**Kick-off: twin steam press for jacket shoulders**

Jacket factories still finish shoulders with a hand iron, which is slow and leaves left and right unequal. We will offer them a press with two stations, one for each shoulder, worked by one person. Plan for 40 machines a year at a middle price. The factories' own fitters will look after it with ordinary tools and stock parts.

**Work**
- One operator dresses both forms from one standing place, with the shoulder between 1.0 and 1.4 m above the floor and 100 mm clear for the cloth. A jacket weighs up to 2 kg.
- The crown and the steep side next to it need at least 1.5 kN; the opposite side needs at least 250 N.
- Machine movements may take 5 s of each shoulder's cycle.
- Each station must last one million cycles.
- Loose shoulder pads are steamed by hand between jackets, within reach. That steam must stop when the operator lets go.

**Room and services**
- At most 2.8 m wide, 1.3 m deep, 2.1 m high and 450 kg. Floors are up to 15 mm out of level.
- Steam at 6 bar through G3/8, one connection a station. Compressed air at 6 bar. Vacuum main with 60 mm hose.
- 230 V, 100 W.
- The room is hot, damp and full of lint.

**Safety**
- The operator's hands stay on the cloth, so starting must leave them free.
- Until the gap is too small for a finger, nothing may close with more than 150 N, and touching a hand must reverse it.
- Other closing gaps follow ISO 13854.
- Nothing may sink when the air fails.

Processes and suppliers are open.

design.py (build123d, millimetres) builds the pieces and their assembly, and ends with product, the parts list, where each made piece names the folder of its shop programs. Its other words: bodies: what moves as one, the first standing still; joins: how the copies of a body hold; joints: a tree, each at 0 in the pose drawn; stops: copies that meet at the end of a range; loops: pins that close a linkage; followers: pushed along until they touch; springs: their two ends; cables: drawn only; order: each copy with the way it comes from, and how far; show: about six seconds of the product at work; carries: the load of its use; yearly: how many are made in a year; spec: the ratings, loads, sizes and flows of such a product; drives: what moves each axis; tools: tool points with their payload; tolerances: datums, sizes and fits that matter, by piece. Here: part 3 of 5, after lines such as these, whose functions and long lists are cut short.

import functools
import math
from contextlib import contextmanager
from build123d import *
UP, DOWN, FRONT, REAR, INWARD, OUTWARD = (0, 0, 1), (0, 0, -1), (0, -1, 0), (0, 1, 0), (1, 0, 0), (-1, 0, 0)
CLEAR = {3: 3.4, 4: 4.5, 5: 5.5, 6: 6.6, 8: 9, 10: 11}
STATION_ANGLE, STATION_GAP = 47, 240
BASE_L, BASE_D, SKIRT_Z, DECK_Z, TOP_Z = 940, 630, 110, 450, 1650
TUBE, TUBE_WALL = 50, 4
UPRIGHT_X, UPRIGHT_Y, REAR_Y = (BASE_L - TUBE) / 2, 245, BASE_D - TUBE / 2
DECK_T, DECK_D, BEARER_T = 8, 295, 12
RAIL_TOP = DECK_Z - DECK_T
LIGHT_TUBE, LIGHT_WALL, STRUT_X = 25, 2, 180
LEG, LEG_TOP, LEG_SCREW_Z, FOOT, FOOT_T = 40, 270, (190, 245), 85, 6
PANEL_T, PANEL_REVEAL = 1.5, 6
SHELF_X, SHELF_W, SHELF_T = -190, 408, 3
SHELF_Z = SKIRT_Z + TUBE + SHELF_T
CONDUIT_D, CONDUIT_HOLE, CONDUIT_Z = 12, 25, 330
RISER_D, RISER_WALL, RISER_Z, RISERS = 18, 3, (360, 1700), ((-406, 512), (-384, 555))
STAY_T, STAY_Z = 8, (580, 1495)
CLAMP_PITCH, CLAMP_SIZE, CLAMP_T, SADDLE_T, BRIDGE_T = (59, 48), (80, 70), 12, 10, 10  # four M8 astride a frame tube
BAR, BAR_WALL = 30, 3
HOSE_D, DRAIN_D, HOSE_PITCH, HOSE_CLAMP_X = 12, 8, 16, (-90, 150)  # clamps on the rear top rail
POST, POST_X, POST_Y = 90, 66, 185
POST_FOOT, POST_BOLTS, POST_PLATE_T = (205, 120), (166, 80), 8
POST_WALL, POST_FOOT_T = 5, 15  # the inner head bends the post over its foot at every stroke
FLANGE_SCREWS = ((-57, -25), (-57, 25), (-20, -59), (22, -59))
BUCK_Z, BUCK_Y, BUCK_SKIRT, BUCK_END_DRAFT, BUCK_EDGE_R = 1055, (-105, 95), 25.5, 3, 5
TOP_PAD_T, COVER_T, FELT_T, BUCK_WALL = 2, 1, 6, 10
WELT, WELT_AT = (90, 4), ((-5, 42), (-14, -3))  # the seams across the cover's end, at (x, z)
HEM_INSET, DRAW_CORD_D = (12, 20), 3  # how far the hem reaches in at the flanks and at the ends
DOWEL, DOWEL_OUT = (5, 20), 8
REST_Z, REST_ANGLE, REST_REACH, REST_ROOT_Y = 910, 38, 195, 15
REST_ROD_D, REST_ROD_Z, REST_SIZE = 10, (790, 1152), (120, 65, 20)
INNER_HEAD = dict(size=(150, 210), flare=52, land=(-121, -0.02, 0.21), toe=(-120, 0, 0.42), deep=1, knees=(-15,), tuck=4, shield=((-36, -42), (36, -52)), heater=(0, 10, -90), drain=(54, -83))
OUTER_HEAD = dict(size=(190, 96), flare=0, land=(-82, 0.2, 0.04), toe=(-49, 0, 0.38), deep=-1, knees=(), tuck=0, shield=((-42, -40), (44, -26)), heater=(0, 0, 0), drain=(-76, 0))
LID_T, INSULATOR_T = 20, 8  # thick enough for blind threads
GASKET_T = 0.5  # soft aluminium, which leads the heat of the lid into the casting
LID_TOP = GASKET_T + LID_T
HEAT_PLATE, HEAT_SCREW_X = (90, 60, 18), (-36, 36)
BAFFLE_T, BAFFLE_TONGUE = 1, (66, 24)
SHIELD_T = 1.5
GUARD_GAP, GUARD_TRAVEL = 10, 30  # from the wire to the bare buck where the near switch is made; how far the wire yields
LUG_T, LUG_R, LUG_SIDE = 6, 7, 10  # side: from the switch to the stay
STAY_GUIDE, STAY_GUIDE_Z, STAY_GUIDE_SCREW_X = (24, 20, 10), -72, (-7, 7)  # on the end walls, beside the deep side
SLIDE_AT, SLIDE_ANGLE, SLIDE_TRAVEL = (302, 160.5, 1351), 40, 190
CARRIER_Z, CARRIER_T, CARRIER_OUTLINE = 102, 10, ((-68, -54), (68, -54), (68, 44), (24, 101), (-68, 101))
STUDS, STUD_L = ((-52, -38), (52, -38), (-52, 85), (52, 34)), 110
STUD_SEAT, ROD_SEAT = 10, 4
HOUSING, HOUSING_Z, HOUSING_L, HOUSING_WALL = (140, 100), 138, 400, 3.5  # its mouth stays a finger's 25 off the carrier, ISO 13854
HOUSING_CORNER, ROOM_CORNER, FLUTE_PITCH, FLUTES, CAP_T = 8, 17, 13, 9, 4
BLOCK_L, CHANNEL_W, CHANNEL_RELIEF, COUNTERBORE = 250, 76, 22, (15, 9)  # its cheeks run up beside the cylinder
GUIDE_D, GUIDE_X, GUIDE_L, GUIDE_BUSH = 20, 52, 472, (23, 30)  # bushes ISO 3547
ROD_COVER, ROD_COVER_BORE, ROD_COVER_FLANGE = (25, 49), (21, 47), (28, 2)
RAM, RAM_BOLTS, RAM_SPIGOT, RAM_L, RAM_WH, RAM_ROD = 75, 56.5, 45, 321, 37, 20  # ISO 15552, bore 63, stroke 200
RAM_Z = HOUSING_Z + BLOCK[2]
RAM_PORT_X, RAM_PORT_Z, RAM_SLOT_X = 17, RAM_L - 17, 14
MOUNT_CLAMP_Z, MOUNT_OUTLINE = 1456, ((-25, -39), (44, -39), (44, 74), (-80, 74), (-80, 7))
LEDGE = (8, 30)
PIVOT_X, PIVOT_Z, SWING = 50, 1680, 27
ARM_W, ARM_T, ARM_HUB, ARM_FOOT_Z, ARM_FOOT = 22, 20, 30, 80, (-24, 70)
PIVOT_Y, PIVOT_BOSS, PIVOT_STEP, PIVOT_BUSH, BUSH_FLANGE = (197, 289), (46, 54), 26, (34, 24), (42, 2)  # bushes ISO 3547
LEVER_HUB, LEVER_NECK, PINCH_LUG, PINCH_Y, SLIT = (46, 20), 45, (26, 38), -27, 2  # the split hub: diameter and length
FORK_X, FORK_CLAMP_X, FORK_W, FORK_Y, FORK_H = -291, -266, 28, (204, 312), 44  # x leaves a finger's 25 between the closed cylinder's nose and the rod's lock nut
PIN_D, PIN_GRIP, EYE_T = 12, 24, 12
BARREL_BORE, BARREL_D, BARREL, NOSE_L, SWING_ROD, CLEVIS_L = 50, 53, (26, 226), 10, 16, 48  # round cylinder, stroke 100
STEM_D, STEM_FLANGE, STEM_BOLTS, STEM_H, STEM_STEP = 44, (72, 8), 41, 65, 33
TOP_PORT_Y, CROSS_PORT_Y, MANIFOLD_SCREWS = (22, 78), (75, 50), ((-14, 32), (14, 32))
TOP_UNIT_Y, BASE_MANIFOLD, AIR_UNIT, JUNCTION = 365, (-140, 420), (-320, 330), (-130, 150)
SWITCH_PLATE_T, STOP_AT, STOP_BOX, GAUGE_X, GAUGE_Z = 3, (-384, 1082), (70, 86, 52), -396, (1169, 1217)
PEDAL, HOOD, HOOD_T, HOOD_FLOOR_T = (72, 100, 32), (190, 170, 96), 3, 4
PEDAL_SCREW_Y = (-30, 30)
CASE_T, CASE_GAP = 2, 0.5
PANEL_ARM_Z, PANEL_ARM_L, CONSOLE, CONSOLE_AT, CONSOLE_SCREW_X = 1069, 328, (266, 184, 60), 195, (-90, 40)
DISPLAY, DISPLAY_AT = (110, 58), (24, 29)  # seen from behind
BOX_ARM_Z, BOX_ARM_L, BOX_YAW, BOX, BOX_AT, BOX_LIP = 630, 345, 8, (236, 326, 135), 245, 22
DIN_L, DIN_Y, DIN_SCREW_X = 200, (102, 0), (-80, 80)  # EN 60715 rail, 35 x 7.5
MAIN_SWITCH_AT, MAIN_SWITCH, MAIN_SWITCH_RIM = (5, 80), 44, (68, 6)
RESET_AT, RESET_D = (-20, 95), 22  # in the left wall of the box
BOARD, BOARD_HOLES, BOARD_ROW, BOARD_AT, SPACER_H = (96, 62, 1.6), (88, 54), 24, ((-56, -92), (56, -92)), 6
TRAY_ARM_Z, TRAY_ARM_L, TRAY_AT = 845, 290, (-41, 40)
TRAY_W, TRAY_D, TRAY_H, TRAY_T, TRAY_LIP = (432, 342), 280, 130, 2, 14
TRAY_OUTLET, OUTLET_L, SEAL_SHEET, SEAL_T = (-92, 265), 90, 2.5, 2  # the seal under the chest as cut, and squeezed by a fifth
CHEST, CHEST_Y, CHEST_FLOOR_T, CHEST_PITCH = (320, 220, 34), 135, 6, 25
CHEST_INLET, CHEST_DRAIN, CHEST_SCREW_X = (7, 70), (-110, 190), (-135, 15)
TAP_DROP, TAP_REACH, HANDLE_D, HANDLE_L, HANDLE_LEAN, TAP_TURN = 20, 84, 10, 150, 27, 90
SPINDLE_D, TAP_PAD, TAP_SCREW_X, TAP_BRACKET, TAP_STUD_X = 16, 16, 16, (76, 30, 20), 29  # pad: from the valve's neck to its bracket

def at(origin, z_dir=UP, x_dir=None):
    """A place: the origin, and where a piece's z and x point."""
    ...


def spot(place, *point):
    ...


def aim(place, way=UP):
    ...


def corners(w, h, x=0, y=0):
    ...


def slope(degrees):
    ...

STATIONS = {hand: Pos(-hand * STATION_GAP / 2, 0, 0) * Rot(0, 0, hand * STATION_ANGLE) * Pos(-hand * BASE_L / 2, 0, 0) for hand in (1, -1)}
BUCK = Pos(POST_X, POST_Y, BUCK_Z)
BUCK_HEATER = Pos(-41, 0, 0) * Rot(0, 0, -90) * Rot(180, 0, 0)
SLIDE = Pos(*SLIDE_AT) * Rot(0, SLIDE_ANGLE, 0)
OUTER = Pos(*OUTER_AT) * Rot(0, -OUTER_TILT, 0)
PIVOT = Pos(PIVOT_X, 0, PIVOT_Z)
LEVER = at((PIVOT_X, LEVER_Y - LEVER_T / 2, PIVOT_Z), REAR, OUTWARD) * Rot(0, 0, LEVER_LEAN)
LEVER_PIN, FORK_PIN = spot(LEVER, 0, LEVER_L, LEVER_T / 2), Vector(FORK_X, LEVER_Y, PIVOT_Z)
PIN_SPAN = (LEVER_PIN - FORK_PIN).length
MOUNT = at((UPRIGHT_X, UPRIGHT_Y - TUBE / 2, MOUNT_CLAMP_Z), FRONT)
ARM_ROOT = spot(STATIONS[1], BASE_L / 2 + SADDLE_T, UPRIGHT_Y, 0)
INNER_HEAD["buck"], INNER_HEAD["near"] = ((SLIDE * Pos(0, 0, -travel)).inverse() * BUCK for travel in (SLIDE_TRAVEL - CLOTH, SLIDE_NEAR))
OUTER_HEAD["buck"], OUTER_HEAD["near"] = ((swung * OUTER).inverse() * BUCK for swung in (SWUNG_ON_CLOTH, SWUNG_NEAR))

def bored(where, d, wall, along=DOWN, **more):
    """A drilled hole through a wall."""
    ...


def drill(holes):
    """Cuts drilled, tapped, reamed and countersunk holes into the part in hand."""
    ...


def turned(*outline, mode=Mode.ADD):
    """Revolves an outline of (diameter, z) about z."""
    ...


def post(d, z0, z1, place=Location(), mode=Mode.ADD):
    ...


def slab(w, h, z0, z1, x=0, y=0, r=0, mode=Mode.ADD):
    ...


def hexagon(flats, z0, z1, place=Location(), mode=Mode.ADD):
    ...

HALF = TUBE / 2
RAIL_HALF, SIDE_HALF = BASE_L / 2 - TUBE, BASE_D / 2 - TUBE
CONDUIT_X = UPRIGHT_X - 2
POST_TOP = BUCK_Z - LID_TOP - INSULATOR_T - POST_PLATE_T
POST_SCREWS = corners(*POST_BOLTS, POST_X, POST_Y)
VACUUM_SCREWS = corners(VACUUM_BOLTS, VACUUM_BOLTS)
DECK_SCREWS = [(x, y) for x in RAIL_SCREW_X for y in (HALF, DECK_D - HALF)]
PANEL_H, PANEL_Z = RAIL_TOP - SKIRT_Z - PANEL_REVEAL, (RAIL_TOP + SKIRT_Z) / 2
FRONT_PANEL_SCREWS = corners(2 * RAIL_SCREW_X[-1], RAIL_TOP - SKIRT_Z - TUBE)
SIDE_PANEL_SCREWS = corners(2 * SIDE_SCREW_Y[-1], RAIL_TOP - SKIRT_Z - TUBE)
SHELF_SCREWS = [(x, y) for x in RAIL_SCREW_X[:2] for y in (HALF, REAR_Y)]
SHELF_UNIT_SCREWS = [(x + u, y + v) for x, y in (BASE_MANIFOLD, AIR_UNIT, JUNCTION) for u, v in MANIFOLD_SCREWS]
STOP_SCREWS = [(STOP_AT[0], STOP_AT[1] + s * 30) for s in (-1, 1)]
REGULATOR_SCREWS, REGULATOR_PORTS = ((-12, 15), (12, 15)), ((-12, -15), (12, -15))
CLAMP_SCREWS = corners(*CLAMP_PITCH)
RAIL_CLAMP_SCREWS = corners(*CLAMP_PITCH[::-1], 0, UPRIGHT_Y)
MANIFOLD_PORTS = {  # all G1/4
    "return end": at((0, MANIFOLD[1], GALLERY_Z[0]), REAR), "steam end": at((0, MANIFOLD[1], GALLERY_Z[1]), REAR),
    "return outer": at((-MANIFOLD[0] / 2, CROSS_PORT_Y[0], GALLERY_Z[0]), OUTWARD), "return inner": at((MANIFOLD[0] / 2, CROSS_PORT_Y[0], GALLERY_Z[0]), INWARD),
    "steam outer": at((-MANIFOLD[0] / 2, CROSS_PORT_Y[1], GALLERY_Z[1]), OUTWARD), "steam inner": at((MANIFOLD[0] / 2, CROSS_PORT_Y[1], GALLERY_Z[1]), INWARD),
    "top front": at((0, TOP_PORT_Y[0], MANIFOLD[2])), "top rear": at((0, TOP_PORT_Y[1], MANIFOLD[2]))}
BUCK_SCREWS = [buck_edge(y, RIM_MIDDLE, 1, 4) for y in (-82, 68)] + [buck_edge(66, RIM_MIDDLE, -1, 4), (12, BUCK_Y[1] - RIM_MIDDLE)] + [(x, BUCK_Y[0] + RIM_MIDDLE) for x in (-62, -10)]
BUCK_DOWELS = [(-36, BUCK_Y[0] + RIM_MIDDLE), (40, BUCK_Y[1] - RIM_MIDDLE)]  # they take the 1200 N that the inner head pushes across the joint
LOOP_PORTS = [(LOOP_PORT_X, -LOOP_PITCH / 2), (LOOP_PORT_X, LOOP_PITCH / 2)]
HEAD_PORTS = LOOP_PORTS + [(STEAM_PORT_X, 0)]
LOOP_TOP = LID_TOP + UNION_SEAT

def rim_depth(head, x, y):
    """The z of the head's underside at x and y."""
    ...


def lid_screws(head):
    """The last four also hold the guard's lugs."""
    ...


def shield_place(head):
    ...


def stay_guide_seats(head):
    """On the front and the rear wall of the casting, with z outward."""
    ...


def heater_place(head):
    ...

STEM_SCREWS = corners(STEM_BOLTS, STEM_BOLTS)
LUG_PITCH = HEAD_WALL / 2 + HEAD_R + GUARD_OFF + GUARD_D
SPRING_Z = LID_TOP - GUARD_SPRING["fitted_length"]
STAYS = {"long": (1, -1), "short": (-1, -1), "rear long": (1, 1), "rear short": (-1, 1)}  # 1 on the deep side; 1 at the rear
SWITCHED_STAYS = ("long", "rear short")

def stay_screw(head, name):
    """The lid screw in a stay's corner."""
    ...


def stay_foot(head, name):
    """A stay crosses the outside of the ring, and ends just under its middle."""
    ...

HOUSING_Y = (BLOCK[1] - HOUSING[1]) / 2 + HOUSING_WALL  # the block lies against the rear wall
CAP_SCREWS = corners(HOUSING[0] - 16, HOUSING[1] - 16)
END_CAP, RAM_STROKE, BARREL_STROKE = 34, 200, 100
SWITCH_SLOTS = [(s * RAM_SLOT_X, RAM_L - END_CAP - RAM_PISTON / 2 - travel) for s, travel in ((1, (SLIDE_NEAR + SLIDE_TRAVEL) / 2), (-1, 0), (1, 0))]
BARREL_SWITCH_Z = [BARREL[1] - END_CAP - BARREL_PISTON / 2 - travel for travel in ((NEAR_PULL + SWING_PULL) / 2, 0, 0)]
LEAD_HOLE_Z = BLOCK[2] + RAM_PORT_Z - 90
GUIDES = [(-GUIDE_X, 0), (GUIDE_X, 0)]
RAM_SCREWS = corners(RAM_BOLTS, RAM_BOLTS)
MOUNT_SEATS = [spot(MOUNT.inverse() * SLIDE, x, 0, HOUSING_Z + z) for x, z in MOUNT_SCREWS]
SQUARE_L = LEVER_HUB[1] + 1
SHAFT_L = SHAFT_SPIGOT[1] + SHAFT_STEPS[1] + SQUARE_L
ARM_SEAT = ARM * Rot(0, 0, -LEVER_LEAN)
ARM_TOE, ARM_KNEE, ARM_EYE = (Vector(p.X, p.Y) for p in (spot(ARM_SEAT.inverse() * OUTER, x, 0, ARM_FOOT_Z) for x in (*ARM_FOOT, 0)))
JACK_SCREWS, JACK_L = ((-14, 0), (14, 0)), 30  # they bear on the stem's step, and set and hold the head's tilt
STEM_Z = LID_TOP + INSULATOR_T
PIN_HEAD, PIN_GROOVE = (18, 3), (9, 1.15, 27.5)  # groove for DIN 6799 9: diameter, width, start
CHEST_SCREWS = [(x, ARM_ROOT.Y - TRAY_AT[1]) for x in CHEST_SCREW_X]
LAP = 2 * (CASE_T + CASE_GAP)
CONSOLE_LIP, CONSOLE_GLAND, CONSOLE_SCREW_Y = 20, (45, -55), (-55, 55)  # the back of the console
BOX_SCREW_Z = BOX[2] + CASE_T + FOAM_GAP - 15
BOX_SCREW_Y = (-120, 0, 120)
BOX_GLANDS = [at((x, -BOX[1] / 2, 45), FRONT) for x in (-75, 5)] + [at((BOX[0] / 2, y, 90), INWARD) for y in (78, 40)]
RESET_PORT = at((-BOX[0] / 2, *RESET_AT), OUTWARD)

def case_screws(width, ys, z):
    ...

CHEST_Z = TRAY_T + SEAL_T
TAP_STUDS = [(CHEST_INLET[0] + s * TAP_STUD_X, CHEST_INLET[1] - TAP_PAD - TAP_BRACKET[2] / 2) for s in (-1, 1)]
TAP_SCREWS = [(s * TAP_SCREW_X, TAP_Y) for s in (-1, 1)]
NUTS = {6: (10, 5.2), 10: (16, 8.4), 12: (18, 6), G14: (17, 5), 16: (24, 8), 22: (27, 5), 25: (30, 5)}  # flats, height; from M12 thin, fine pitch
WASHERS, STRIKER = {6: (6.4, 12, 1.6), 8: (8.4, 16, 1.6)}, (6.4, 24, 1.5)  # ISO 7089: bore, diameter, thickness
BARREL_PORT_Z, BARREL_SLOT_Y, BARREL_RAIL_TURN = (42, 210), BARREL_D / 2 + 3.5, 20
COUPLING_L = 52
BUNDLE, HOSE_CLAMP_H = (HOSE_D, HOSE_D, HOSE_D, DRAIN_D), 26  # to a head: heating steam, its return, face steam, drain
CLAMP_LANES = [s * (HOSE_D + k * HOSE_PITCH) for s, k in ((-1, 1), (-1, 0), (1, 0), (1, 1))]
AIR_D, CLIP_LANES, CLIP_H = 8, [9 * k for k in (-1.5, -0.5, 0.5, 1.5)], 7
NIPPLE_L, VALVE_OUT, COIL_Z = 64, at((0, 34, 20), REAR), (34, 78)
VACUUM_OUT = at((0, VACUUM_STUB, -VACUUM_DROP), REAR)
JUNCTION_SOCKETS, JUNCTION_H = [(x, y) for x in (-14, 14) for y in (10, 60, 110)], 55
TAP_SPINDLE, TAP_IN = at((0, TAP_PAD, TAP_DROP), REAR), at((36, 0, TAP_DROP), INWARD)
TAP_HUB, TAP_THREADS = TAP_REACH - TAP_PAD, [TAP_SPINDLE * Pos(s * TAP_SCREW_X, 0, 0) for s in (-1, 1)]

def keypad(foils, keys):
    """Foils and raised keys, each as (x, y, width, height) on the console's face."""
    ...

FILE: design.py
def make_function_keypad():
    beside_display = [(-98, 5 + 16 * j, 14, 11) for j in range(4)]
    rows = [(-96 + 27.5 * i, -28, 22, 16) for i in range(8)] + [(-100 + 18 * i, -53 - 15 * j, 14, 12) for i in range(5) for j in range(2)]
    return keypad([(0, -28, 222, 22), (-64, -57, 94, 40), (-98, 22, 26, 80)], beside_display + rows)


def make_cursor_keypad():
    cross = [(15 + x, -60 + y, 10, 9) for x, y in ((-15, 0), (15, 0), (0, 10), (0, -10))]
    return keypad([(22, -60, 60, 12), (15, -60, 14, 32), (81, -60, 64, 30)], cross + [(57 + 16 * i, -53 - 14 * j, 12, 11) for i in range(4) for j in range(2)])


def make_main_switch():
    with BuildPart() as switch:
        post(MAIN_SWITCH_RIM[0], 0, MAIN_SWITCH_RIM[1])
        slab(MAIN_SWITCH, MAIN_SWITCH, -50, 0, r=3)
        slab(MAIN_SWITCH + 2.6, 16, -CASE_T - 3, -CASE_T)
    return switch.part


def make_switch_knob():
    with BuildPart() as knob:
        turned((0, 0), (64, 0), (64, 4), (60, 7), (0, 7))
        slab(14, 58, 7, 26, r=6)
    return knob.part


def make_reset_button():
    with BuildPart() as button:
        turned((0, -30), (18, -30), (18, -12), (RESET_D, -12), (RESET_D, 0), (28, 0), (28, 8), (22, 8), (22, 13), (0, 14))
    return button.part


GLAND_H, TRUNK_D, CONSOLE_LEAD_D, CORD_D = 28, 18, 14, 9


def make_mains_plug():
    with BuildPart() as plug:
        lying = at((0, 0, 18), REAR)
        post(36, -18, 0, lying)
        post(16, -40, -18, lying)
        for x in (-9.5, 9.5):
            post(4.8, 0, 19, lying * Pos(x, 0, 0))
    return plug.part


def make_grommet():
    with BuildPart() as grommet:
        post(CONDUIT_HOLE, -TUBE_WALL, 0)
        post(CONDUIT_HOLE + 6, 0, 1.5)
        post(CONDUIT_HOLE + 1.4, -TUBE_WALL - 1.5, -TUBE_WALL)
        post(CONDUIT_HOLE - 3, -TUBE_WALL - 1.5, 1.5, mode=Mode.SUBTRACT)
    return grommet.part


def cable_gland(grip):
    with BuildPart() as gland:
        hexagon(29, 0, 5)
        turned((0, -8), (25, -8), (25, 8), (29, 8), (29, 22), (23, GLAND_H), (0, GLAND_H))
        post(19, -8, 10, mode=Mode.SUBTRACT)
        post(grip, 10, GLAND_H, mode=Mode.SUBTRACT)
    return gland.part


def make_din_rail():
    half = [(13.5, 0), (13.5, 6.5), (17.5, 6.5), (17.5, 7.5), (12.5, 7.5), (12.5, 1)]
    with BuildPart() as rail:
        with BuildSketch(Plane.YZ):
            Polygon(*half, *[(-y, z) for y, z in half[::-1]], align=None)
        extrude(amount=DIN_L / 2, both=True)
        drill([bored((x, 0, 1), CLEAR[6], 1) for x in DIN_SCREW_X])
    return rail.part


RAIL_UNITS = {  # width, height, depth; x; rail
    "Breaker": ((36, 82, 68), 74, 0), "Power supply": ((72, 88, 58), 16, 0), "Safety relay": ((44, 88, 70), -42, 0), "Terminal block": ((30, 50, 42), -80, 0),
    "Controller": ((180, 82, 62), 0, 1)}


def rail_unit(name):
    width, height, depth = RAIL_UNITS[name][0]
    with BuildPart() as unit:
        slab(width, height, 4, 0.7 * depth)
        slab(width, 0.52 * height, 4, depth)
        slab(width, 35, 6.5, 7.5, mode=Mode.SUBTRACT)
        slab(width, 34, 4, 6.5, mode=Mode.SUBTRACT)
    return unit.part


# ---------------------------------------------------------------- Where every copy goes, in the order of assembly

places, bodies, joins, order, cables = {}, {"frame": []}, [], [], []
joints, loops, drives, tools, carries = [], [], [], [], []
end_stops, springs, followers = [], [], []
HOSE, AIR, LEAD, CONDUIT, EARTH = "#dcdcd6 plastic", "#1d3f8f plastic", "black rubber", "#7d8191 plastic", "#7fae2a plastic"


class Bench:
    """Places copies in one station (hand 1 left, -1 right) or between the two (0). The right station mirrors the left one's sizes."""

    def __init__(self, hand):
        self.hand, self.side = hand, {1: "left", -1: "right", 0: "middle"}[hand]
        self.base = STATIONS.get(hand, Location())
        self.steps, self.body = order, "frame"

    def flip(self, v):
        x, y, z = Vector(v)
        return Vector(-x if self.hand < 0 else x, y, z)

    def point(self, p):
        return [round(v, 4) for v in spot(self.base, *self.flip(p))]

    def way(self, v):
        return [round(c, 7) for c in aim(self.base, self.flip(v).normalized())]

    def way_in(self, way, travel, before):
        """A straight move, or that move after the one named by before."""
        moves = [Vector(way).normalized() * travel, Vector(before or way)]
        return {"path": [[c * move.length for c in self.way(move)] for move in moves]} if before else {"from": self.way(way), "travel": travel}

    def put(self, name, spots, way=None, travel=60, even="x", flat=0, before=None, **how):
        """One step of the assembly. The copies come along way, or along their own z; even names the axis across which the piece is symmetric.
        A plate of thickness flat is turned over for the right station."""
        copies, ways, even = [], {}, "z" if flat else even
        for place in spots if isinstance(spots, list) else [spots]:
            x, z = (self.flip(aim(place, v)) * (-1 if self.hand < 0 and even == axis else 1) for v, axis in ((INWARD, "x"), (UP, "z")))
            places.setdefault(name, []).append(self.base * Location(Plane(self.flip(spot(place, 0, 0, flat * (self.hand < 0))), x, z)))
            copies.append(f"{name}-{len(places[name])}")
            ways.setdefault(tuple(round(v, 7) for v in way or aim(place)), []).append(copies[-1])
        self.steps += [{"put": names} | (how or self.way_in(v, travel, before)) for v, names in ways.items()]
        bodies.setdefault(self.body, []).extend(copies)
        return copies if isinstance(spots, list) else copies[0]

    def pair(self, names, spots, way=None, travel=60):
        """The two parts of one bought unit, put in one step; a name may come with the body that it moves with."""
        home, copies = self.body, []
        for name, place in zip(names, spots):
            name, self.body = name if isinstance(name, tuple) else (name, home)
            copies.append(self.put(name, place, way or aim(spots[0]), travel))
        self.body = home
        self.steps[-2]["put"] += self.steps[-1]["put"]
        self.steps.pop()
        return copies

    @contextmanager
    def group(self, title, way, travel, before=None):
        outer, self.steps = self.steps, []
        yield
        outer += [{"group": f"{self.side} {title}", "steps": self.steps}, {"put": [f"@{self.side} {title}"], **self.way_in(way, travel, before)}]
        self.steps = outer

    def joint(self, name, kind, on, moves, where, axis, span, **more):
        joints.append(dict(name=name, type=kind, on=on, moves=moves, at=self.point(where), axis=self.way(axis), range=span, **more))

    def run(self, d, finish, *stops):
        """A hose or cable through places (it runs along their z) or bare points; a stop on a moving body is (body, place)."""
        stops = [s if isinstance(s, tuple) and isinstance(s[0], str) else ("frame", s) for s in stops]
        points = [s.position if isinstance(s, Location) else Vector(s) for _, s in stops]
        ways = [aim(s) if isinstance(s, Location) else (points[k + 1] - points[k]).normalized() + (points[k] - points[k - 1]).normalized() for k, (_, s) in enumerate(stops)]
        cables.append({"d": d, "finish": finish, "through": [[body, self.point(p), self.way(v)] for (body, _), p, v in zip(stops, points, ways)]})


def join(kind, copy, *others):
    joins.extend([copy, other, kind] for other in others)


def on(place, points, z=0, down=False):
    """Places at those (x, y) of a face, upright or upside down."""
    return [place * Pos(x, y, z) * Rot(180 * down, 0, 0) for x, y in points]


def out_of(place, z=0):
    return place * Pos(0, 0, z)


def into(place, z=0):
    return place * Pos(0, 0, z) * Rot(180, 0, 0)


HERE = Location()
RISER_ELBOWS = [at((x, y, z), way, (0, -way[2], 0)) * Rot(0, 0, -25 * way[2]) for z, way in zip(RISER_Z, (DOWN, UP)) for x, y in RISERS]
BASE_BLOCK, TOP_BLOCK = Pos(*BASE_MANIFOLD, SHELF_Z), Pos(FORK_CLAMP_X, TOP_UNIT_Y, TOP_Z - TUBE)
TERMINAL = Pos(PIVOT_X, TOP_UNIT_Y, TOP_Z - TUBE)
FACE_VALVES = [out_of(TOP_BLOCK * MANIFOLD_PORTS["top front"], NIPPLE_L) * Rot(0, 0, 90), TOP_BLOCK * MANIFOLD_PORTS["top rear"] * Rot(0, 0, -90)]
SWITCH_FACE = at((0, UPRIGHT_Y + HALF, 0), FRONT)
BARREL_AT = at(FORK_PIN, LEVER_PIN - FORK_PIN, Vector(REAR).cross(LEVER_PIN - FORK_PIN))
BARREL_ELBOWS = [BARREL_AT * at((0, BARREL_D / 2 + 2, z), REAR, turn) for z, turn in zip(BARREL_PORT_Z, (DOWN, UP))]
RAM_ELBOWS = [SLIDE * at((s * RAM_PORT_X, RAM / 2, RAM_Z + RAM_PORT_Z), REAR) * Rot(0, 0, -20 * s) for s in (-1, 1)]
RAM_SENSORS = [SLIDE * Pos(x, (RAM - 7) / 2, RAM_Z + z) for x, z in SWITCH_SLOTS]
BARREL_SENSORS = [BARREL_AT * Rot(0, 0, s * BARREL_RAIL_TURN) * Pos(0, BARREL_SLOT_Y, z) for s, z in zip((1, 1, -1), BARREL_SWITCH_Z)]
STEAMER_VALVE = BASE_BLOCK * MANIFOLD_PORTS["top front"] * Rot(0, 0, -90)
HOSE_CLAMPS = on(HERE, [(x, REAR_Y) for x in HOSE_CLAMP_X], TOP_Z)
HOSE_TIES = {1: (at((-190, 290, 1515), (2, -3, -4), (3, 2, 0)), at((-190, 215, 1445), (-1, -2, -2), (2, -1, 0))),
             -1: (at((-175, 290, 1510), (-1, -1, -1), (1, -1, 0)), at((-275, 215, 1430), (-1, -1, -1), (1, -1, 0)))}
TUBE_CLIPS = [at((-UPRIGHT_X, UPRIGHT_Y + HALF, z), REAR, OUTWARD) for z in (650, 900, 1400)] + [at((x, UPRIGHT_Y + HALF, TOP_Z - HALF), REAR, UP) for x in (-360, -130)]
VACUUM_AT = Pos(POST_X, POST_Y, RAIL_TOP)
HOOD_AT, PEDAL_AT = {1: Pos(-140, 38, 0), -1: Pos(62, 56, 0)}, {1: Pos(88, -5, 0), -1: Pos(-150, -80, 0)}


FRAME_EARTH = at((POST_X, TUBE, SKIRT_Z + HALF), REAR)
PANELS = (("Front panel", at((0, 0, PANEL_Z), FRONT), FRONT_PANEL_SCREWS), ("Side panel", at((-BASE_L / 2, BASE_D / 2, PANEL_Z), OUTWARD, FRONT), SIDE_PANEL_SCREWS))


def fit_rivet_nuts(b, size, tube, spots):
    join("crimp", tube, *b.put(f"Rivet nut M{size}", spots, travel=20))


def fit_earth(b, sheet, place):
    join("weld", sheet, b.put("Earth stud", place, travel=20))  # stud welded, and masked for the coat


def fit_frame(b):
    """MIG welded in a jig, drilled, coated with a powder that bears 200 C, and fitted with its rivet nuts."""
    low, high, sides = SKIRT_Z + HALF, RAIL_TOP - HALF, (-1, 1)

    def upright(name, s, y, way):
        return b.put(name, at((s * UPRIGHT_X, y, 0), UP, (-s, 0, 0)), way, 80, "y")

    def rail(name, y, z, ends, way, even="z"):
        copy = b.put(name, at((0, y, z), INWARD, DOWN), way, 80, even)
        join("weld", copy, *ends)
        return copy

    rear_low = rail("Base rail", REAR_Y, low, [], UP)
    rears = [upright("Rear upright", s, REAR_Y, (s, 0, 0)) for s in sides]
    join("weld", rear_low, *rears)
    posts, highs, flanks = [], [], []
    for s, rear in zip(sides, rears):
        pair = b.put("Side rail", [at((s * UPRIGHT_X, BASE_D / 2, z), REAR, OUTWARD) for z in (low, high)], FRONT, 80, "y")
        posts.append(upright("Corner post", s, HALF, FRONT))
        highs.append(pair[1])
        flanks.append(pair)
        join("weld", rear, *pair)
        join("weld", posts[-1], *pair)
    front = [rail("Front rail", HALF, z, posts, FRONT) for z in (low, high)]
    middle = rail("Base rail", DECK_D - HALF, high, highs, UP)
    for bearer in b.put("Bearer", [at((POST_X + s * POST_BOLTS[0] / 2, 0, RAIL_TOP - BEARER_T / 2), REAR, UP) for s in sides], UP, 80, "y"):
        join("weld", bearer, front[1], middle)
    strut = b.put("Strut", Pos(STRUT_X, REAR_Y, 0), UP)
    join("weld", strut, rear_low, rail("Guard rail", REAR_Y, DECK_Z - LIGHT_TUBE / 2, rears, REAR, "y"))
    fronts = [upright("Front upright", s, UPRIGHT_Y, UP) for s in sides]
    top = rail("Top rail", UPRIGHT_Y, TOP_Z - HALF, fronts, UP, "y")
    rear_top = rail("Rear top rail", REAR_Y, TOP_Z - HALF, rears, UP, "y")
    for s, one, other, foot in zip(sides, fronts, rears, highs):
        join("weld", one, foot)
        join("weld", b.put("Cross rail", at((s * UPRIGHT_X, 0, TOP_Z - HALF), REAR, DOWN), UP, 80, "y"), one, other)
    join("weld", b.put("Switch plate", out_of(SWITCH_FACE, -SWITCH_PLATE_T), REAR, flat=SWITCH_PLATE_T), fronts[0])
    join("weld", b.put("Mount ledge", MOUNT * at((0, MOUNT_OUTLINE[0][1] - LEDGE[0] / 2, LEDGE[0] / 2), INWARD), FRONT), fronts[1])
    stays = b.put("Riser stay", [Pos(0, 0, z) for z in STAY_Z], FRONT, flat=STAY_T)
    join("weld", rears[0], *stays)
    risers = b.put("Riser", on(HERE, RISERS, RISER_Z[0]), UP, 1300)
    join("weld", stays[0], *risers)  # hot, they grow by 2 and slide in the upper stay
    fit_earth(b, front[0], FRAME_EARTH)
    for tube, screws, y, z in ((front[1], DECK_SCREWS, HALF, high), (middle, DECK_SCREWS, DECK_D - HALF, high), (front[0], SHELF_SCREWS, HALF, low), (rear_low, SHELF_SCREWS, REAR_Y, low)):
        fit_rivet_nuts(b, 6, tube, on(HERE, [p for p in screws if p[1] == y], z + HALF))
    fit_rivet_nuts(b, 6, rear_top, on(HERE, [(x, REAR_Y) for x in (FORK_CLAMP_X, PIVOT_X)], TOP_Z - TUBE, True) + HOSE_CLAMPS)
    for (_, face, screws), tubes in zip(PANELS, (front, flanks[0])):
        for tube, row in zip(tubes, (screws[:2], screws[2:])):
            fit_rivet_nuts(b, 5, tube, on(face, row))
    b.put("Nut M6", out_of(FRAME_EARTH, 1), travel=20)
    return risers, rears, rear_top, [fronts[0]] * 3 + [top] * 2


def fit_manifold(b, place, unions):
    b.put("Steam manifold", place)
    returns = [name for name in unions if name in ("return inner", "return outer")]
    b.put("Steam union", [place * MANIFOLD_PORTS[name] for name in unions if name not in returns], travel=20)
    b.put("Orifice union", [place * MANIFOLD_PORTS[name] for name in returns], travel=20)

def fit_base(b, risers, rears, rear_top, clipped):
    for s, rear in zip((-1, 1), rears):
        for duct, mouth in ((rear, at((s * RAIL_HALF, REAR_Y, CONDUIT_Z), (-s, 0, 0))), (rear_top, Pos(s * CONDUIT_X, REAR_Y, TOP_Z))):
            join("snap", b.put("Grommet", mouth, travel=15), duct)
    for clip, tube in zip(TUBE_CLIPS, clipped):
        join("glue", b.put("Tube clip", clip, travel=20, before=aim(clip, (200, 0, 0))), tube)  # self-adhesive
    b.put("Hose clamp", HOSE_CLAMPS)
    b.put("Cap screw M6x40", [out_of(clamp, HOSE_CLAMP_H) for clamp in HOSE_CLAMPS])
    inset = UPRIGHT_X - (TUBE - 2 * TUBE_WALL - LEG) / 2
    for k, (x, y) in enumerate(corners(2, BASE_D - TUBE, 0, BASE_D / 2)):
        with b.group(f"leg {k + 1}", DOWN, 200):
            foot, leg = b.put("Foot plate", Pos(x * inset, y, 0)), b.put("Leg", at((x * inset, y, 0), UP, (-x, 0, 0)), even="y")
            join("weld", foot, leg)
            fit_rivet_nuts(b, 8, leg, [at((x * (inset - LEG / 2), y, z), (-x, 0, 0)) for z in LEG_SCREW_Z])
        seats = [at((x * RAIL_HALF, y, z), (-x, 0, 0)) for z in LEG_SCREW_Z]
        b.put("Washer M8", seats)
        b.put("Cap screw M8x20", [out_of(seat, WASHERS[8][2]) for seat in seats])
    with b.group("shelf", UP, 12, (0, 700, 0)):
        b.put("Shelf", Pos(0, 0, SHELF_Z - SHELF_T), flat=SHELF_T)
        with b.group("base manifold", UP, 80):
            fit_manifold(b, BASE_BLOCK, ["return end", "return inner", "steam inner", "top rear"])
            if b.hand > 0:
                b.pair(["Steam valve", "Valve coil"], [STEAMER_VALVE] * 2)
            b.put("Plug", [BASE_BLOCK * MANIFOLD_PORTS[name] for name in ["steam outer"] + ["top front"] * (b.hand < 0)])
            b.put("Steam inlet", BASE_BLOCK * MANIFOLD_PORTS["steam end"])
            b.put("Steam trap", BASE_BLOCK * MANIFOLD_PORTS["return outer"])
        b.put("Air unit", Pos(*AIR_UNIT, SHELF_Z))
        b.put("Junction box", Pos(*JUNCTION, SHELF_Z))
        b.put("Cap screw M6x16", on(HERE, SHELF_UNIT_SCREWS, SHELF_Z - SHELF_T, True))
    b.put("Button screw M6x16", on(HERE, SHELF_SCREWS, SHELF_Z))
    for riser, place in zip(risers * 2, RISER_ELBOWS):
        join("crimp", b.put("Riser elbow", place, travel=30), riser)  # cutting ring
    b.put(f"Deck {b.side}", Pos(0, 0, RAIL_TOP), FRONT, 320)
    b.put("Sunk screw M6x20", on(HERE, DECK_SCREWS, DECK_Z))
    valve = b.put("Vacuum valve", VACUUM_AT, DOWN, 450)
    b.put("Cap screw M6x16", on(VACUUM_AT, VACUUM_SCREWS, -9, True), travel=450)
    join("clamp", valve, b.put("Vacuum pipe", out_of(VACUUM_AT * VACUUM_OUT, -28), travel=420))


def fit_heater(b, place, ports, tongue=0):
    """The heating set under a lid; tongue turns the baffle. The tube is bedded in heat-conducting cement"""
    unions = b.put("Steam union", on(place, ports, LID_TOP))
    b.put("Heating plate", into(place, GASKET_T))
    join("crimp", b.put("Heating tube", place, aim(place, DOWN), even="y"), *unions[:2])  # cutting rings
    b.put("Baffle", into(place, GASKET_T - HEAT_PLATE[2]) * Rot(0, 0, tongue), even="y")
    b.put("Button screw M5x25", on(place, [(x, 0) for x in HEAT_SCREW_X], GASKET_T - HEAT_PLATE[2] - BAFFLE_T, True))


def fit_buck(b):
    rest = Pos(POST_X - POST / 2, POST_Y + REST_ROOT_Y, REST_Z) * Rot(0, 0, -REST_ANGLE) * at((0, 0, 0), OUTWARD, FRONT)
    with b.group("post", UP, 60):
        foot, liner = b.put("Post foot", Pos(POST_X, POST_Y, DECK_Z)), b.put("Post liner", Pos(POST_X, POST_Y, DECK_Z + POST_PLATE_T / 2))
        tube = b.put("Post", Pos(POST_X, POST_Y, 0), travel=600)
        flange, arm = b.put("Post flange", Pos(POST_X, POST_Y, POST_TOP), flat=POST_PLATE_T), b.put("Rest arm", rest, even="y")
        join("weld", tube, foot, flange, arm)
        join("weld", liner, foot, flange)
        join("weld", arm, b.put("Weld nut", rest * at((BAR / 2, 0, REST_REACH), INWARD)))
    b.put("Cap screw M10x35", on(HERE, POST_SCREWS, DECK_Z + POST_FOOT_T), travel=45, before=(0, -300, 0))
    with b.group("buck", UP, 80):
        plate = b.put(f"Buck plate {b.side}", out_of(BUCK, -LID_TOP))
        join("press", plate, *b.put("Dowel", on(BUCK, BUCK_DOWELS, DOWEL_OUT - DOWEL[1])))
        fit_heater(b, BUCK * BUCK_HEATER, LOOP_PORTS, 180)
        b.put("Buck gasket", out_of(BUCK, -GASKET_T), flat=GASKET_T)
        shell = b.put(f"Buck shell {b.side}", BUCK)
        b.put("Cap screw M5x30", on(BUCK, BUCK_SCREWS, -LID_TOP, True))
        b.put("Buck insulator", out_of(BUCK, -LID_TOP - INSULATOR_T), DOWN, flat=INSULATOR_T)
    b.put("Cap screw M8x25", on(BUCK, FLANGE_SCREWS, POST_TOP - BUCK_Z, True), travel=30)
    _, cover, top = (b.put(f"{name} {b.side}", BUCK, travel=220) for name in ("Buck felt", "Buck cover", "Top pad"))
    lean, hem_z = slope(BUCK_END_DRAFT), -BUCK_SKIRT - COVER_T
    welts = b.put("Cover welt", [BUCK * at((x, BUCK_Y[0] + TOP_PAD_T + z * lean, z), (0, -1, lean)) for x, z in WELT_AT])
    hem = b.put("Cover hem", out_of(BUCK, hem_z), flat=COVER_T, in_place="tied")
    join("sew", cover, top, hem, *welts)
    join("sew", hem, b.put("Draw cord", out_of(BUCK, hem_z - DRAW_CORD_D / 2), even="z", in_place="tied"))
    carries.append({"on": [shell], "newtons": 1870, "way": b.way(aim(SLIDE, DOWN))})
    x, y, _ = spot(rest, 0, 0, REST_REACH)
    b.put("Rest rod", Pos(x, y, REST_ROD_Z[0]), travel=150)
    b.put("Thumb screw", rest * at((REST_ROD_D / 2 + 16, 0, REST_REACH), INWARD))
    seat = Pos(x, y, REST_ROD_Z[1] - 16) * Rot(0, 0, -REST_ANGLE)
    b.put("Nut M10", out_of(seat, -NUTS[10][1]))  # jammed against the rest
    b.put("Garment rest", seat * at((0, REST_SIZE[2] / 2, 0), FRONT), UP, flat=REST_SIZE[2])


def stay_lug(head, name):
    """A stay's lug, under the lid screw of its corner; in two corners it lies upside down."""
    side, end = STAYS[name]
    across = side * head["deep"]
    return at((*stay_screw(head, name), LID_TOP + LUG_T * (across != end)), (0, 0, across * end), (across, 0, 0))


def guard_switches(head):
    return [Pos(p.X, p.Y, LID_TOP) for p in (spot(stay_lug(head, name), 0, LUG_PITCH, 0) for name in SWITCHED_STAYS)]


def fit_guard(b, kind, head, place, casting):
    home, body = b.body, f"{b.side} {kind.lower()} guard"
    feet = {name: stay_foot(head, name) for name in STAYS}
    ends, nut_top = [(p.X, p.Y) for p in feet.values()], LID_TOP + LUG_T + NUTS[6][1]
    lugs = b.put("Guard lug", [place * stay_lug(head, name) for name in STAYS], aim(place), flat=LUG_T)
    b.put("Cap screw M5x35", on(place, lid_screws(head)[-4:], LID_TOP + LUG_T))
    b.put("Guard switch", [place * switch for switch in guard_switches(head)], aim(place, DOWN))
    b.body = body
    with b.group(f"{kind.lower()} guard", aim(place, DOWN), 200):
        ring = b.put(f"{kind} guard {b.side}", place)
        for name, foot in feet.items():  # TIG
            stay = b.put(f"{kind} {name} stay", place * Pos(foot), aim(place, (0, STAYS[name][1], 0)))
            join("weld", stay, ring, b.put("Spring seat", place * Pos(foot.X, foot.Y, SPRING_Z - WASHERS[6][2]), travel=90))
        coils = b.put("Guard spring", on(place, ends, SPRING_Z), travel=90)
    nuts = b.put("Nut M6", on(place, ends, LID_TOP + LUG_T))
    b.put("Striker", on(place, [end for name, end in zip(STAYS, ends) if name in SWITCHED_STAYS], nut_top))
    b.put("Nut M6", [place * Pos(*end, nut_top + STRIKER[2] * (name in SWITCHED_STAYS)) for name, end in zip(STAYS, ends)])
    b.body = home
    for name, seat in zip(("Front", "Rear"), stay_guide_seats(head)):
        b.put(f"{name} stay guide", place * seat * at((0, STAY_GUIDE[2] / 2, 0), FRONT), aim(place * seat))
        b.put("Cap screw M4x25", on(place * seat, [(x, 0) for x in STAY_GUIDE_SCREW_X], STAY_GUIDE[1]))
    b.joint(body, "slide", home, body, spot(place, *ends[0], LID_TOP), aim(place), [0, GUARD_TRAVEL])
    end_stops.extend([{"joint": body, "at": 0, "between": [nuts[0], lugs[0]]}, {"joint": body, "at": GUARD_TRAVEL, "between": [ring, casting]}])
    springs.extend({"copy": coil, "from": [body, b.point(spot(place, *end, SPRING_Z))], "to": [home, b.point(spot(place, *end, LID_TOP))]} for coil, end in zip(coils, ends))
    followers.append({"joint": body, "between": [ring, f"Top pad {b.side}-1", f"Buck cover {b.side}-1"], "toward": -1})


def fit_head(b, kind, head, place):
    """Casting, heated lid, drain, shield and hand guard."""
    if kind == "Inner":
        b.put(f"Inner lid {b.side}", out_of(place, GASKET_T))
    else:
        b.put("Outer lid", out_of(place, GASKET_T), even="y")
    fit_heater(b, place * heater_place(head), HEAD_PORTS)
    drain = place * Pos(*head["drain"], 0)
    join("crimp", b.put("Orifice union", out_of(drain, LID_TOP)), b.put(f"{kind} dip tube", into(drain, LOOP_TOP)))  # cutting ring
    b.put(f"{kind} gasket", place, aim(place, DOWN), 160, flat=GASKET_T)
    casting = b.put(f"{kind} head {b.side}", place, aim(place, DOWN), 160)
    b.put("Cap screw M5x30", on(place, lid_screws(head)[:-4], LID_TOP))
    b.put(f"{kind} shield", place * shield_place(head), flat=SHIELD_T)
    b.put("Button screw M4x6", on(place * shield_place(head), head["shield"], SHIELD_T))
    fit_guard(b, kind, head, place, casting)
    tools.append({"on": casting, "at": b.point(spot(place, 0, 0, rim_depth(head, 0, 0))), "payload_kg": 2})


def fit_clamp(b, place):
    """The plate and four screws that draw whatever lies on place against the frame tube under it."""
    b.put("Clamp plate", into(place, -TUBE), travel=30)
    b.put("Cap screw M8x70", on(place, CLAMP_SCREWS, -TUBE - CLAMP_T, True), travel=80)


def fit_slide(b):
    head, down, deck = f"{b.side} inner head", aim(SLIDE, DOWN), CARRIER_Z + CARRIER_T
    with b.group("slide", FRONT, 400):
        block = b.put("Guide block", out_of(SLIDE, HOUSING_Z))
        join("press", block, *b.put("Guide bush", on(SLIDE, GUIDES, HOUSING_Z + BLOCK_L - GUIDE_BUSH[1]) + on(SLIDE, GUIDES, HOUSING_Z + GUIDE_BUSH[1], True)))
        ram = b.pair(["Profile cylinder", ("Profile piston", head)], [out_of(SLIDE, RAM_Z)] * 2, travel=280)
        b.put("Cap screw M8x80", on(SLIDE, RAM_SCREWS, HOUSING_Z + COUNTERBORE[1], True), travel=120)
        join("clamp", ram[0], b.put("Near switch", RAM_SENSORS[0], REAR), b.put("Slot switch", RAM_SENSORS[1], REAR))
        housing = SLIDE * Pos(0, HOUSING_Y, HOUSING_Z)
        join("snap", b.put("Drive housing", housing, travel=450), b.put("Grommet", housing * at((0, HOUSING[1] / 2, LEAD_HOLE_Z), REAR), travel=15))
        join("clamp", ram[0], b.put("Interlock valve", RAM_SENSORS[2], REAR))
        b.put(f"Drive mount {b.side}", MOUNT, REAR)
        b.put("Sunk screw M8x25", on(MOUNT, [(p.X, p.Y) for p in MOUNT_SEATS], 0, True))
        for name, elbow in zip(("Slide throttle", "Slide check valve"), RAM_ELBOWS):  # closing port, opening port
            b.put(name, elbow)
        with b.group("cap", aim(SLIDE), 60):
            cap = b.put("Housing cap", out_of(housing, HOUSING_L))
            join("press", cap, *b.put("Rod cover", on(SLIDE, GUIDES, HOUSING_Z + HOUSING_L - ROD_COVER_FLANGE[1]), down))
        b.put("Button screw M4x12", on(housing, CAP_SCREWS, HOUSING_L + CAP_T))
        b.body = head
        b.put("Thin nut M16", into(SLIDE, deck + COUPLING_L + NUTS[16][1]), travel=80)
        b.put("Rod coupling", out_of(SLIDE, deck), down, 80)
        with b.group("carrier", down, 520):
            b.put(f"Carrier plate {b.side}", out_of(SLIDE, CARRIER_Z))
            b.put("Guide rod", on(SLIDE, GUIDES, deck - ROD_SEAT))
            b.put("Cap screw M10x30", on(SLIDE, GUIDES, CARRIER_Z, True))
            with b.group("inner head", down, 40):
                fit_head(b, "Inner", INNER_HEAD, SLIDE)
                b.put("Stud", on(SLIDE, STUDS, LID_TOP - STUD_SEAT + STUD_L))
                b.put("Nut M10", on(SLIDE, STUDS, LID_TOP), travel=130)
                b.put("Nut M10", on(SLIDE, STUDS, CARRIER_Z - NUTS[10][1]))
            b.put("Nut M10", on(SLIDE, STUDS, deck))
        b.put("Thin nut M16", into(SLIDE, CARRIER_Z), travel=20, before=(0, -200, 0))
    b.body = "frame"
    fit_clamp(b, MOUNT)
    b.joint(f"{b.side} slide", "slide", "frame", head, spot(SLIDE, 0, 0, RAM_Z), down, [0, SLIDE_TRAVEL])
    drives.append({"joint": f"{b.side} slide", "by": ram, "rated": 1680, "peak": 1870, "speed": 200, "brake": True})  # push at 6 bar, with and without friction; the brake is a pilot check valve


def fit_swing(b):
    arm, barrel, piston = (f"{b.side} {name}" for name in ("arm", "barrel", "piston"))
    for name, x, unit in (("Pivot block", PIVOT_X, TERMINAL), (f"Cylinder fork {b.side}", FORK_CLAMP_X, TOP_BLOCK)):
        if unit is TERMINAL:
            with b.group("pivot block", UP, 60):
                block = b.put(name, Pos(x, 0, TOP_Z))
                join("press", block, *b.put("Pivot bush", [PIVOT * at((0, PIVOT_Y[0] - BUSH_FLANGE[1], 0), REAR)], FRONT),
                     *b.put("Pivot bush", [PIVOT * at((0, PIVOT_Y[1] + BUSH_FLANGE[1], 0), FRONT)], REAR))
        else:
            b.put(name, Pos(x, 0, TOP_Z))
        with b.group("air bridge" if unit is TERMINAL else "steam bridge", DOWN, 250):
            b.put("Valve bridge", Pos(x, 0, TOP_Z - TUBE - BRIDGE_T))
            if unit is TERMINAL:
                b.put("Valve terminal", unit)
            else:
                fit_manifold(b, unit, [port for port in MANIFOLD_PORTS if "top" not in port])
                b.put("Nipple", unit * MANIFOLD_PORTS["top front"])
                for valve in FACE_VALVES[::-1]:
                    b.pair(["Steam valve", "Valve coil"], [valve] * 2)
            b.put("Cap screw M6x20", on(unit, MANIFOLD_SCREWS, -BRIDGE_T, True))
        b.put("Cap screw M8x70", on(Pos(x, 0, 0), RAIL_CLAMP_SCREWS, TOP_Z - TUBE - BRIDGE_T, True), travel=90)
        b.put("Cap screw M6x25", on(HERE, [(x, REAR_Y)], TOP_Z - TUBE - BRIDGE_T, True))
    b.body = arm
    with b.group("swing arm", FRONT, 150):
        crank, shaft = b.put("Swing arm", ARM_SEAT, flat=ARM_T), b.put("Pivot shaft", out_of(LEVER, SQUARE_L - SHAFT_L))
        join("weld", crank, shaft)  # a plug weld in front and a fillet behind, in a jig that holds the square
    join("clamp", b.put("Lever", LEVER, REAR, 30), shaft)
    b.put("Cap screw M8x25", LEVER * at((b.hand * PINCH_LUG[0] / 2, PINCH_Y, LEVER_HUB[1] / 2), (b.hand, 0, 0)))
    with b.group("outer head", aim(OUTER, DOWN), 45, (0, -400, 0)):
        fit_head(b, "Outer", OUTER_HEAD, OUTER)
        b.put("Stem insulator", out_of(OUTER, LID_TOP))
        b.put("Head stem", out_of(OUTER, STEM_Z), travel=90)
        b.put("Cap screw M6x25", on(OUTER, STEM_SCREWS, STEM_Z + STEM_FLANGE[1]), travel=100)
    b.put("Cap screw M10x30", ARM_SEAT * Pos(ARM_EYE.X, ARM_EYE.Y, ARM_T))
    b.put("Jack screw", on(OUTER, JACK_SCREWS, STEM_Z + STEM_STEP + JACK_L), travel=40)
    with b.group("swing cylinder", aim(BARREL_AT, OUTWARD), 80):
        b.body = barrel
        ram = b.pair(["Round cylinder", ("Round piston", piston)], [BARREL_AT] * 2)
        for name, sensor in zip(("Near switch", "Slot switch", "Interlock valve"), BARREL_SENSORS):
            join("clamp", ram[0], b.put(name, sensor, aim(sensor, REAR)))
        for name, elbow in zip(("Swing check valve", "Swing throttle"), BARREL_ELBOWS):  # opening port, closing port
            b.put(name, elbow)
        b.body = piston
        b.put("Thin nut M12", out_of(BARREL_AT, PIN_SPAN - CLEVIS_L - NUTS[12][1]))
        b.put("Rod clevis", out_of(BARREL_AT, PIN_SPAN))
    for b.body, centre in ((piston, LEVER_PIN), ("frame", FORK_PIN)):
        pin = out_of(at(centre, REAR), -PIN_GRIP / 2 - PIN_HEAD[1])
        b.put("Pin", pin, FRONT, 40)
        b.put("E-clip", out_of(pin, PIN_GROOVE[2]), OUTWARD, 30, "y")
    turn = (0, -b.hand, 0)
    b.joint(f"{b.side} swing", "hinge", "frame", arm, (PIVOT_X, UPRIGHT_Y, PIVOT_Z), turn, [0, SWING])
    b.joint(f"{b.side} eye", "hinge", "frame", barrel, FORK_PIN, turn, [0, 5])
    b.joint(f"{b.side} stroke", "slide", barrel, piston, FORK_PIN, aim(BARREL_AT, DOWN), [0, BARREL_STROKE])
    loops.append({"between": [piston, arm], "at": b.point(LEVER_PIN), "axis": b.way(turn)})
    drives.append({"joint": f"{b.side} swing", "by": ram, "rated": 163, "peak": 188, "speed": 25, "brake": True})  # 1057 N on 154 to 178 of lever, 325 N on the cloth 580 below the pivot; brake as above


def fit_switches(b):
    for z in GAUGE_Z:
        b.pair(["Regulator", "Gauge dial"], [SWITCH_FACE * Pos(GAUGE_X, z, 0)] * 2, travel=100)
    b.pair(["Stop box", "Stop button"], [SWITCH_FACE * Pos(*STOP_AT, 0), SWITCH_FACE * Pos(STOP_AT[0], STOP_AT[1] - 4, STOP_BOX[2])])
    b.put("Button screw M4x12", on(SWITCH_FACE, STOP_SCREWS + [(GAUGE_X + x, z + y) for z in GAUGE_Z for x, y in REGULATOR_SCREWS], -SWITCH_PLATE_T, True))
    for name, face, screws in PANELS:
        b.put(name, face)
        b.put("Panel screw", on(face, screws, PANEL_T))
    hood = HOOD_AT[b.hand]
    with b.group("start pedal", FRONT, 220):
        floor = b.put("Hood floor", hood)
        join("weld", floor, b.put("Pedal hood", into(hood * Pos(0, 25, 0), HOOD_FLOOR_T + HOOD[2]), UP))
        b.put("Pedal", out_of(hood, HOOD_FLOOR_T), FRONT, 200)
        b.put("Sunk screw M4x12", on(hood, [(0, y) for y in PEDAL_SCREW_Y], 0, True))
    b.put("Pedal", PEDAL_AT[b.hand], FRONT, 100)


TRAY = Pos(*TRAY_AT, TRAY_ARM_Z + BAR / 2)
HAND_VALVE, TRAY_DRAIN = on(TRAY, (CHEST_INLET, CHEST_DRAIN), CHEST_Z, True)
TRAY_GULLY = TRAY * Pos(*TRAY_OUTLET, TRAY_T)
CONSOLE_FACE = at((-ARM_ROOT.X - CONSOLE_AT, ARM_ROOT.Y - CONSOLE[2] / 2, PANEL_ARM_Z + (BAR + CONSOLE[1]) / 2), FRONT)
CONSOLE_PORT = into(CONSOLE_FACE * Pos(*CONSOLE_GLAND, 0), -CONSOLE[2])
BOX_BACK = Pos(-ARM_ROOT.X, ARM_ROOT.Y, BOX_ARM_Z) * Rot(0, 0, BOX_YAW) * at((-BOX_AT, -BAR / 2, 0), FRONT)
MAINS_PLUG = Pos(200, 400, 0)
BOX_FRONT = out_of(BOX_BACK, BOX_SCREW_Z + 15)
BOX_EARTH, COVER_EARTH, CONSOLE_EARTH = BOX_BACK * at((BOX[0] / 2 - CASE_T, -30, 90), OUTWARD), into(BOX_FRONT * Pos(-20, -20, 0), -CASE_T), into(CONSOLE_FACE * Pos(-80, -55, 0), -CASE_T)


def fit_bracket(name, hand, z, yaw=0):
    """An arm welded to a saddle plate and clamped to an inner upright."""
    b, saddle = Bench(hand), at((BASE_L / 2, UPRIGHT_Y, z), INWARD)
    with b.group(name.lower(), INWARD, 15):
        plate = b.put("Saddle plate", saddle)
        join("weld", plate, b.put(name, out_of(saddle, SADDLE_T) * Rot(0, -STATION_ANGLE - yaw, 0), even="y"))
    fit_clamp(b, saddle)


def fit_glands(b, kinds, ports):
    for kind, port in zip(kinds, ports):
        b.put(f"{kind} gland", port, travel=30)
    b.put("Gland nut", [into(port, -CASE_T) for port in ports], travel=10)


def fit_box(b):
    fit_bracket("Box arm", -1, BOX_ARM_Z, BOX_YAW)
    posts = [p for board in BOARD_AT for p in corners(*BOARD_HOLES, *board)]
    with b.group("box", aim(BOX_BACK), 60):
        box = b.put("Electrical box", BOX_BACK)  # the slits at its corners are welded shut before coating
        fit_earth(b, box, BOX_EARTH)
        fit_rivet_nuts(b, 4, box, [BOX_BACK * s for s in case_screws(BOX[0], BOX_SCREW_Y, BOX_SCREW_Z)])
        join("press", box, *b.put("Standoff", on(BOX_BACK, posts), aim(BOX_BACK, DOWN), 15))
    fit_glands(b, ("Trunk", "Trunk", "Console", "Cord"), [BOX_BACK * gland for gland in BOX_GLANDS])
    b.put("DIN rail", on(BOX_BACK, [(0, y) for y in DIN_Y], CASE_T), travel=150)
    b.put("Button screw M6x10", on(BOX_BACK, [(x, y) for x in DIN_SCREW_X for y in DIN_Y], CASE_T + 1), travel=150)
    b.put("Nut M6", on(BOX_BACK, [(x, DIN_Y[0]) for x in DIN_SCREW_X], 0, True))
    b.put("Nut M6", out_of(BOX_EARTH, 1), travel=25)
    b.put("Valve board", on(BOX_BACK, BOARD_AT, CASE_T + SPACER_H), travel=150)
    b.put("Cap screw M3x6", on(BOX_BACK, posts, CASE_T + SPACER_H + BOARD[2]), travel=150)
    for name, (_, x, row) in RAIL_UNITS.items():
        join("snap", b.put(name, BOX_BACK * Pos(x, DIN_Y[row], CASE_T), travel=150), f"DIN rail-{row + 1}")
    b.put("Reset button", BOX_BACK * RESET_PORT, travel=40)
    b.put("Button nut", into(BOX_BACK * RESET_PORT, -CASE_T), travel=35)
    with b.group("box cover", aim(BOX_BACK), 80):
        cover = b.put("Box cover", BOX_FRONT * Rot(0, 180, 0))
        fit_earth(b, cover, COVER_EARTH)
        b.put("Nut M6", out_of(COVER_EARTH, 1))
        join("glue", cover, b.put("Cover seal", into(BOX_FRONT, -CASE_T)))  # self-adhesive
        switch, _ = b.pair(["Main switch", "Switch knob"], [BOX_FRONT * Pos(*MAIN_SWITCH_AT, z) for z in (0, MAIN_SWITCH_RIM[1])])
        join("snap", switch, cover)
    b.put("Button screw M4x12", [BOX_BACK * s for s in case_screws(BOX[0] + LAP, BOX_SCREW_Y, BOX_SCREW_Z)], travel=15)
    b.put("Mains plug", MAINS_PLUG)


def fit_console(b):
    fit_bracket("Console arm", -1, PANEL_ARM_Z)
    with b.group("console case", FRONT, 100):
        case = b.put("Console case", CONSOLE_FACE * Rot(0, 180, 0))  # corners as on the box; the back is bedded in silicone
        fit_earth(b, case, CONSOLE_EARTH)
        b.put("Nut M6", out_of(CONSOLE_EARTH, 1))
    sill = CONSOLE_FACE * at((0, -CONSOLE[1] / 2, -CONSOLE[2] / 2), REAR)
    b.put("Console bar", out_of(sill, CASE_T), REAR)
    b.put("Cap screw M6x40", on(sill, [(x, 0) for x in CONSOLE_SCREW_X], -BAR, True))
    join("snap", b.put("Display", CONSOLE_FACE * Pos(-DISPLAY_AT[0], DISPLAY_AT[1], 0)), case)
    join("glue", case, *[b.put(f"{name} keypad", CONSOLE_FACE) for name in ("Number", "Function", "Cursor")])  # self-adhesive foils
    with b.group("console back", REAR, 40):
        back = b.put("Console back", out_of(CONSOLE_FACE, -CONSOLE[2]))
        fit_rivet_nuts(b, 4, back, [CONSOLE_FACE * s for s in case_screws(CONSOLE[0] - LAP, CONSOLE_SCREW_Y, 12 - CONSOLE[2])])
        fit_glands(b, ["Console"], [CONSOLE_PORT])
    b.put("Button screw M4x12", [CONSOLE_FACE * s for s in case_screws(CONSOLE[0], CONSOLE_SCREW_Y, 12 - CONSOLE[2])], travel=15)


def fit_steamer(b):
    fit_bracket("Tray arm", 1, TRAY_ARM_Z)
    spindle = HAND_VALVE * TAP_SPINDLE * Rot(0, 0, -HANDLE_LEAN)
    with b.group("steamer", UP, 45, (0, 400, 0)):
        b.put("Steamer tray", TRAY)  # the slits at its corners are welded shut before coating
        b.put("Tray outlet", TRAY_GULLY, travel=150)
        b.put("Outlet nut", into(TRAY_GULLY, -TRAY_T), travel=100)
        b.put("Chest seal", out_of(TRAY, TRAY_T - (SEAL_SHEET - SEAL_T) / 2), travel=150)
        with b.group("steam chest", UP, 150):
            floor = b.put("Chest floor", out_of(TRAY, CHEST_Z))
            join("weld", floor, b.put("Steam plate", into(TRAY * Pos(0, CHEST_Y, 0), CHEST_Z + CHEST_FLOOR_T + CHEST[2]), UP))  # TIG, all round and up the corner slits
            join("weld", floor, *b.put("Chest stud", on(TRAY, CHEST_SCREWS + TAP_STUDS, CHEST_Z, True)))
        b.put("Drain cock", TRAY_DRAIN)
        with b.group("hand valve", DOWN, 50):
            b.pair(["Hand valve", ("Valve spindle", "steam lever")], [HAND_VALVE, spindle])
            bracket = TRAY * at((CHEST_INLET[0], CHEST_INLET[1] - TAP_PAD, 0), FRONT)
            b.put("Valve bracket", bracket, travel=90)
            b.put("Cap screw M5x30", on(bracket, TAP_SCREWS, TAP_BRACKET[2]))
            b.put("Steamer union", HAND_VALVE * TAP_IN)
        b.put("Nut M6", on(TRAY, TAP_STUDS, -TAP_BRACKET[1], True), travel=20)
        b.body, handle = "steam lever", spindle * at((0, -4, TAP_HUB), REAR)
        b.put("Steam handle", handle)
        b.put("Knob", out_of(handle, HANDLE_L - 16))
        b.body = "frame"
    b.put("Nut M6", on(TRAY, CHEST_SCREWS, -BAR, True), travel=20)
    b.joint("tray steam", "hinge", "frame", "steam lever", spindle.position, FRONT, [0, TAP_TURN], holds_by="hand")  # the valve's own spring shuts it when the lever is let go


# ---------------------------------------------------------------- Hoses, air tubes and cables

PILOT_D, VALVE_LEAD_D, LEAD_D, SENSOR_LEAD_D, CORE_D = 4, 5.5, 4, 3, 1.8  # a valve lead is 3 x 0.5 mm2
JUNCTION_AT, AIR_AT = Pos(*JUNCTION, SHELF_Z), Pos(*AIR_UNIT, SHELF_Z)
SOCKETS = on(JUNCTION_AT, JUNCTION_SOCKETS, JUNCTION_H, True)


def clip_lane(k):
    """One tube's way through the clips: up the outer upright, then along the top rail."""
    return [clip * at((CLIP_LANES[k if j < 3 else 3 - k], 0, CLIP_H), REAR) for j, clip in enumerate(TUBE_CLIPS)]


def clamp_lane(k):
    return [clamp * at((0, CLAMP_LANES[k], HOSE_CLAMP_H / 2), INWARD) for clamp in HOSE_CLAMPS]
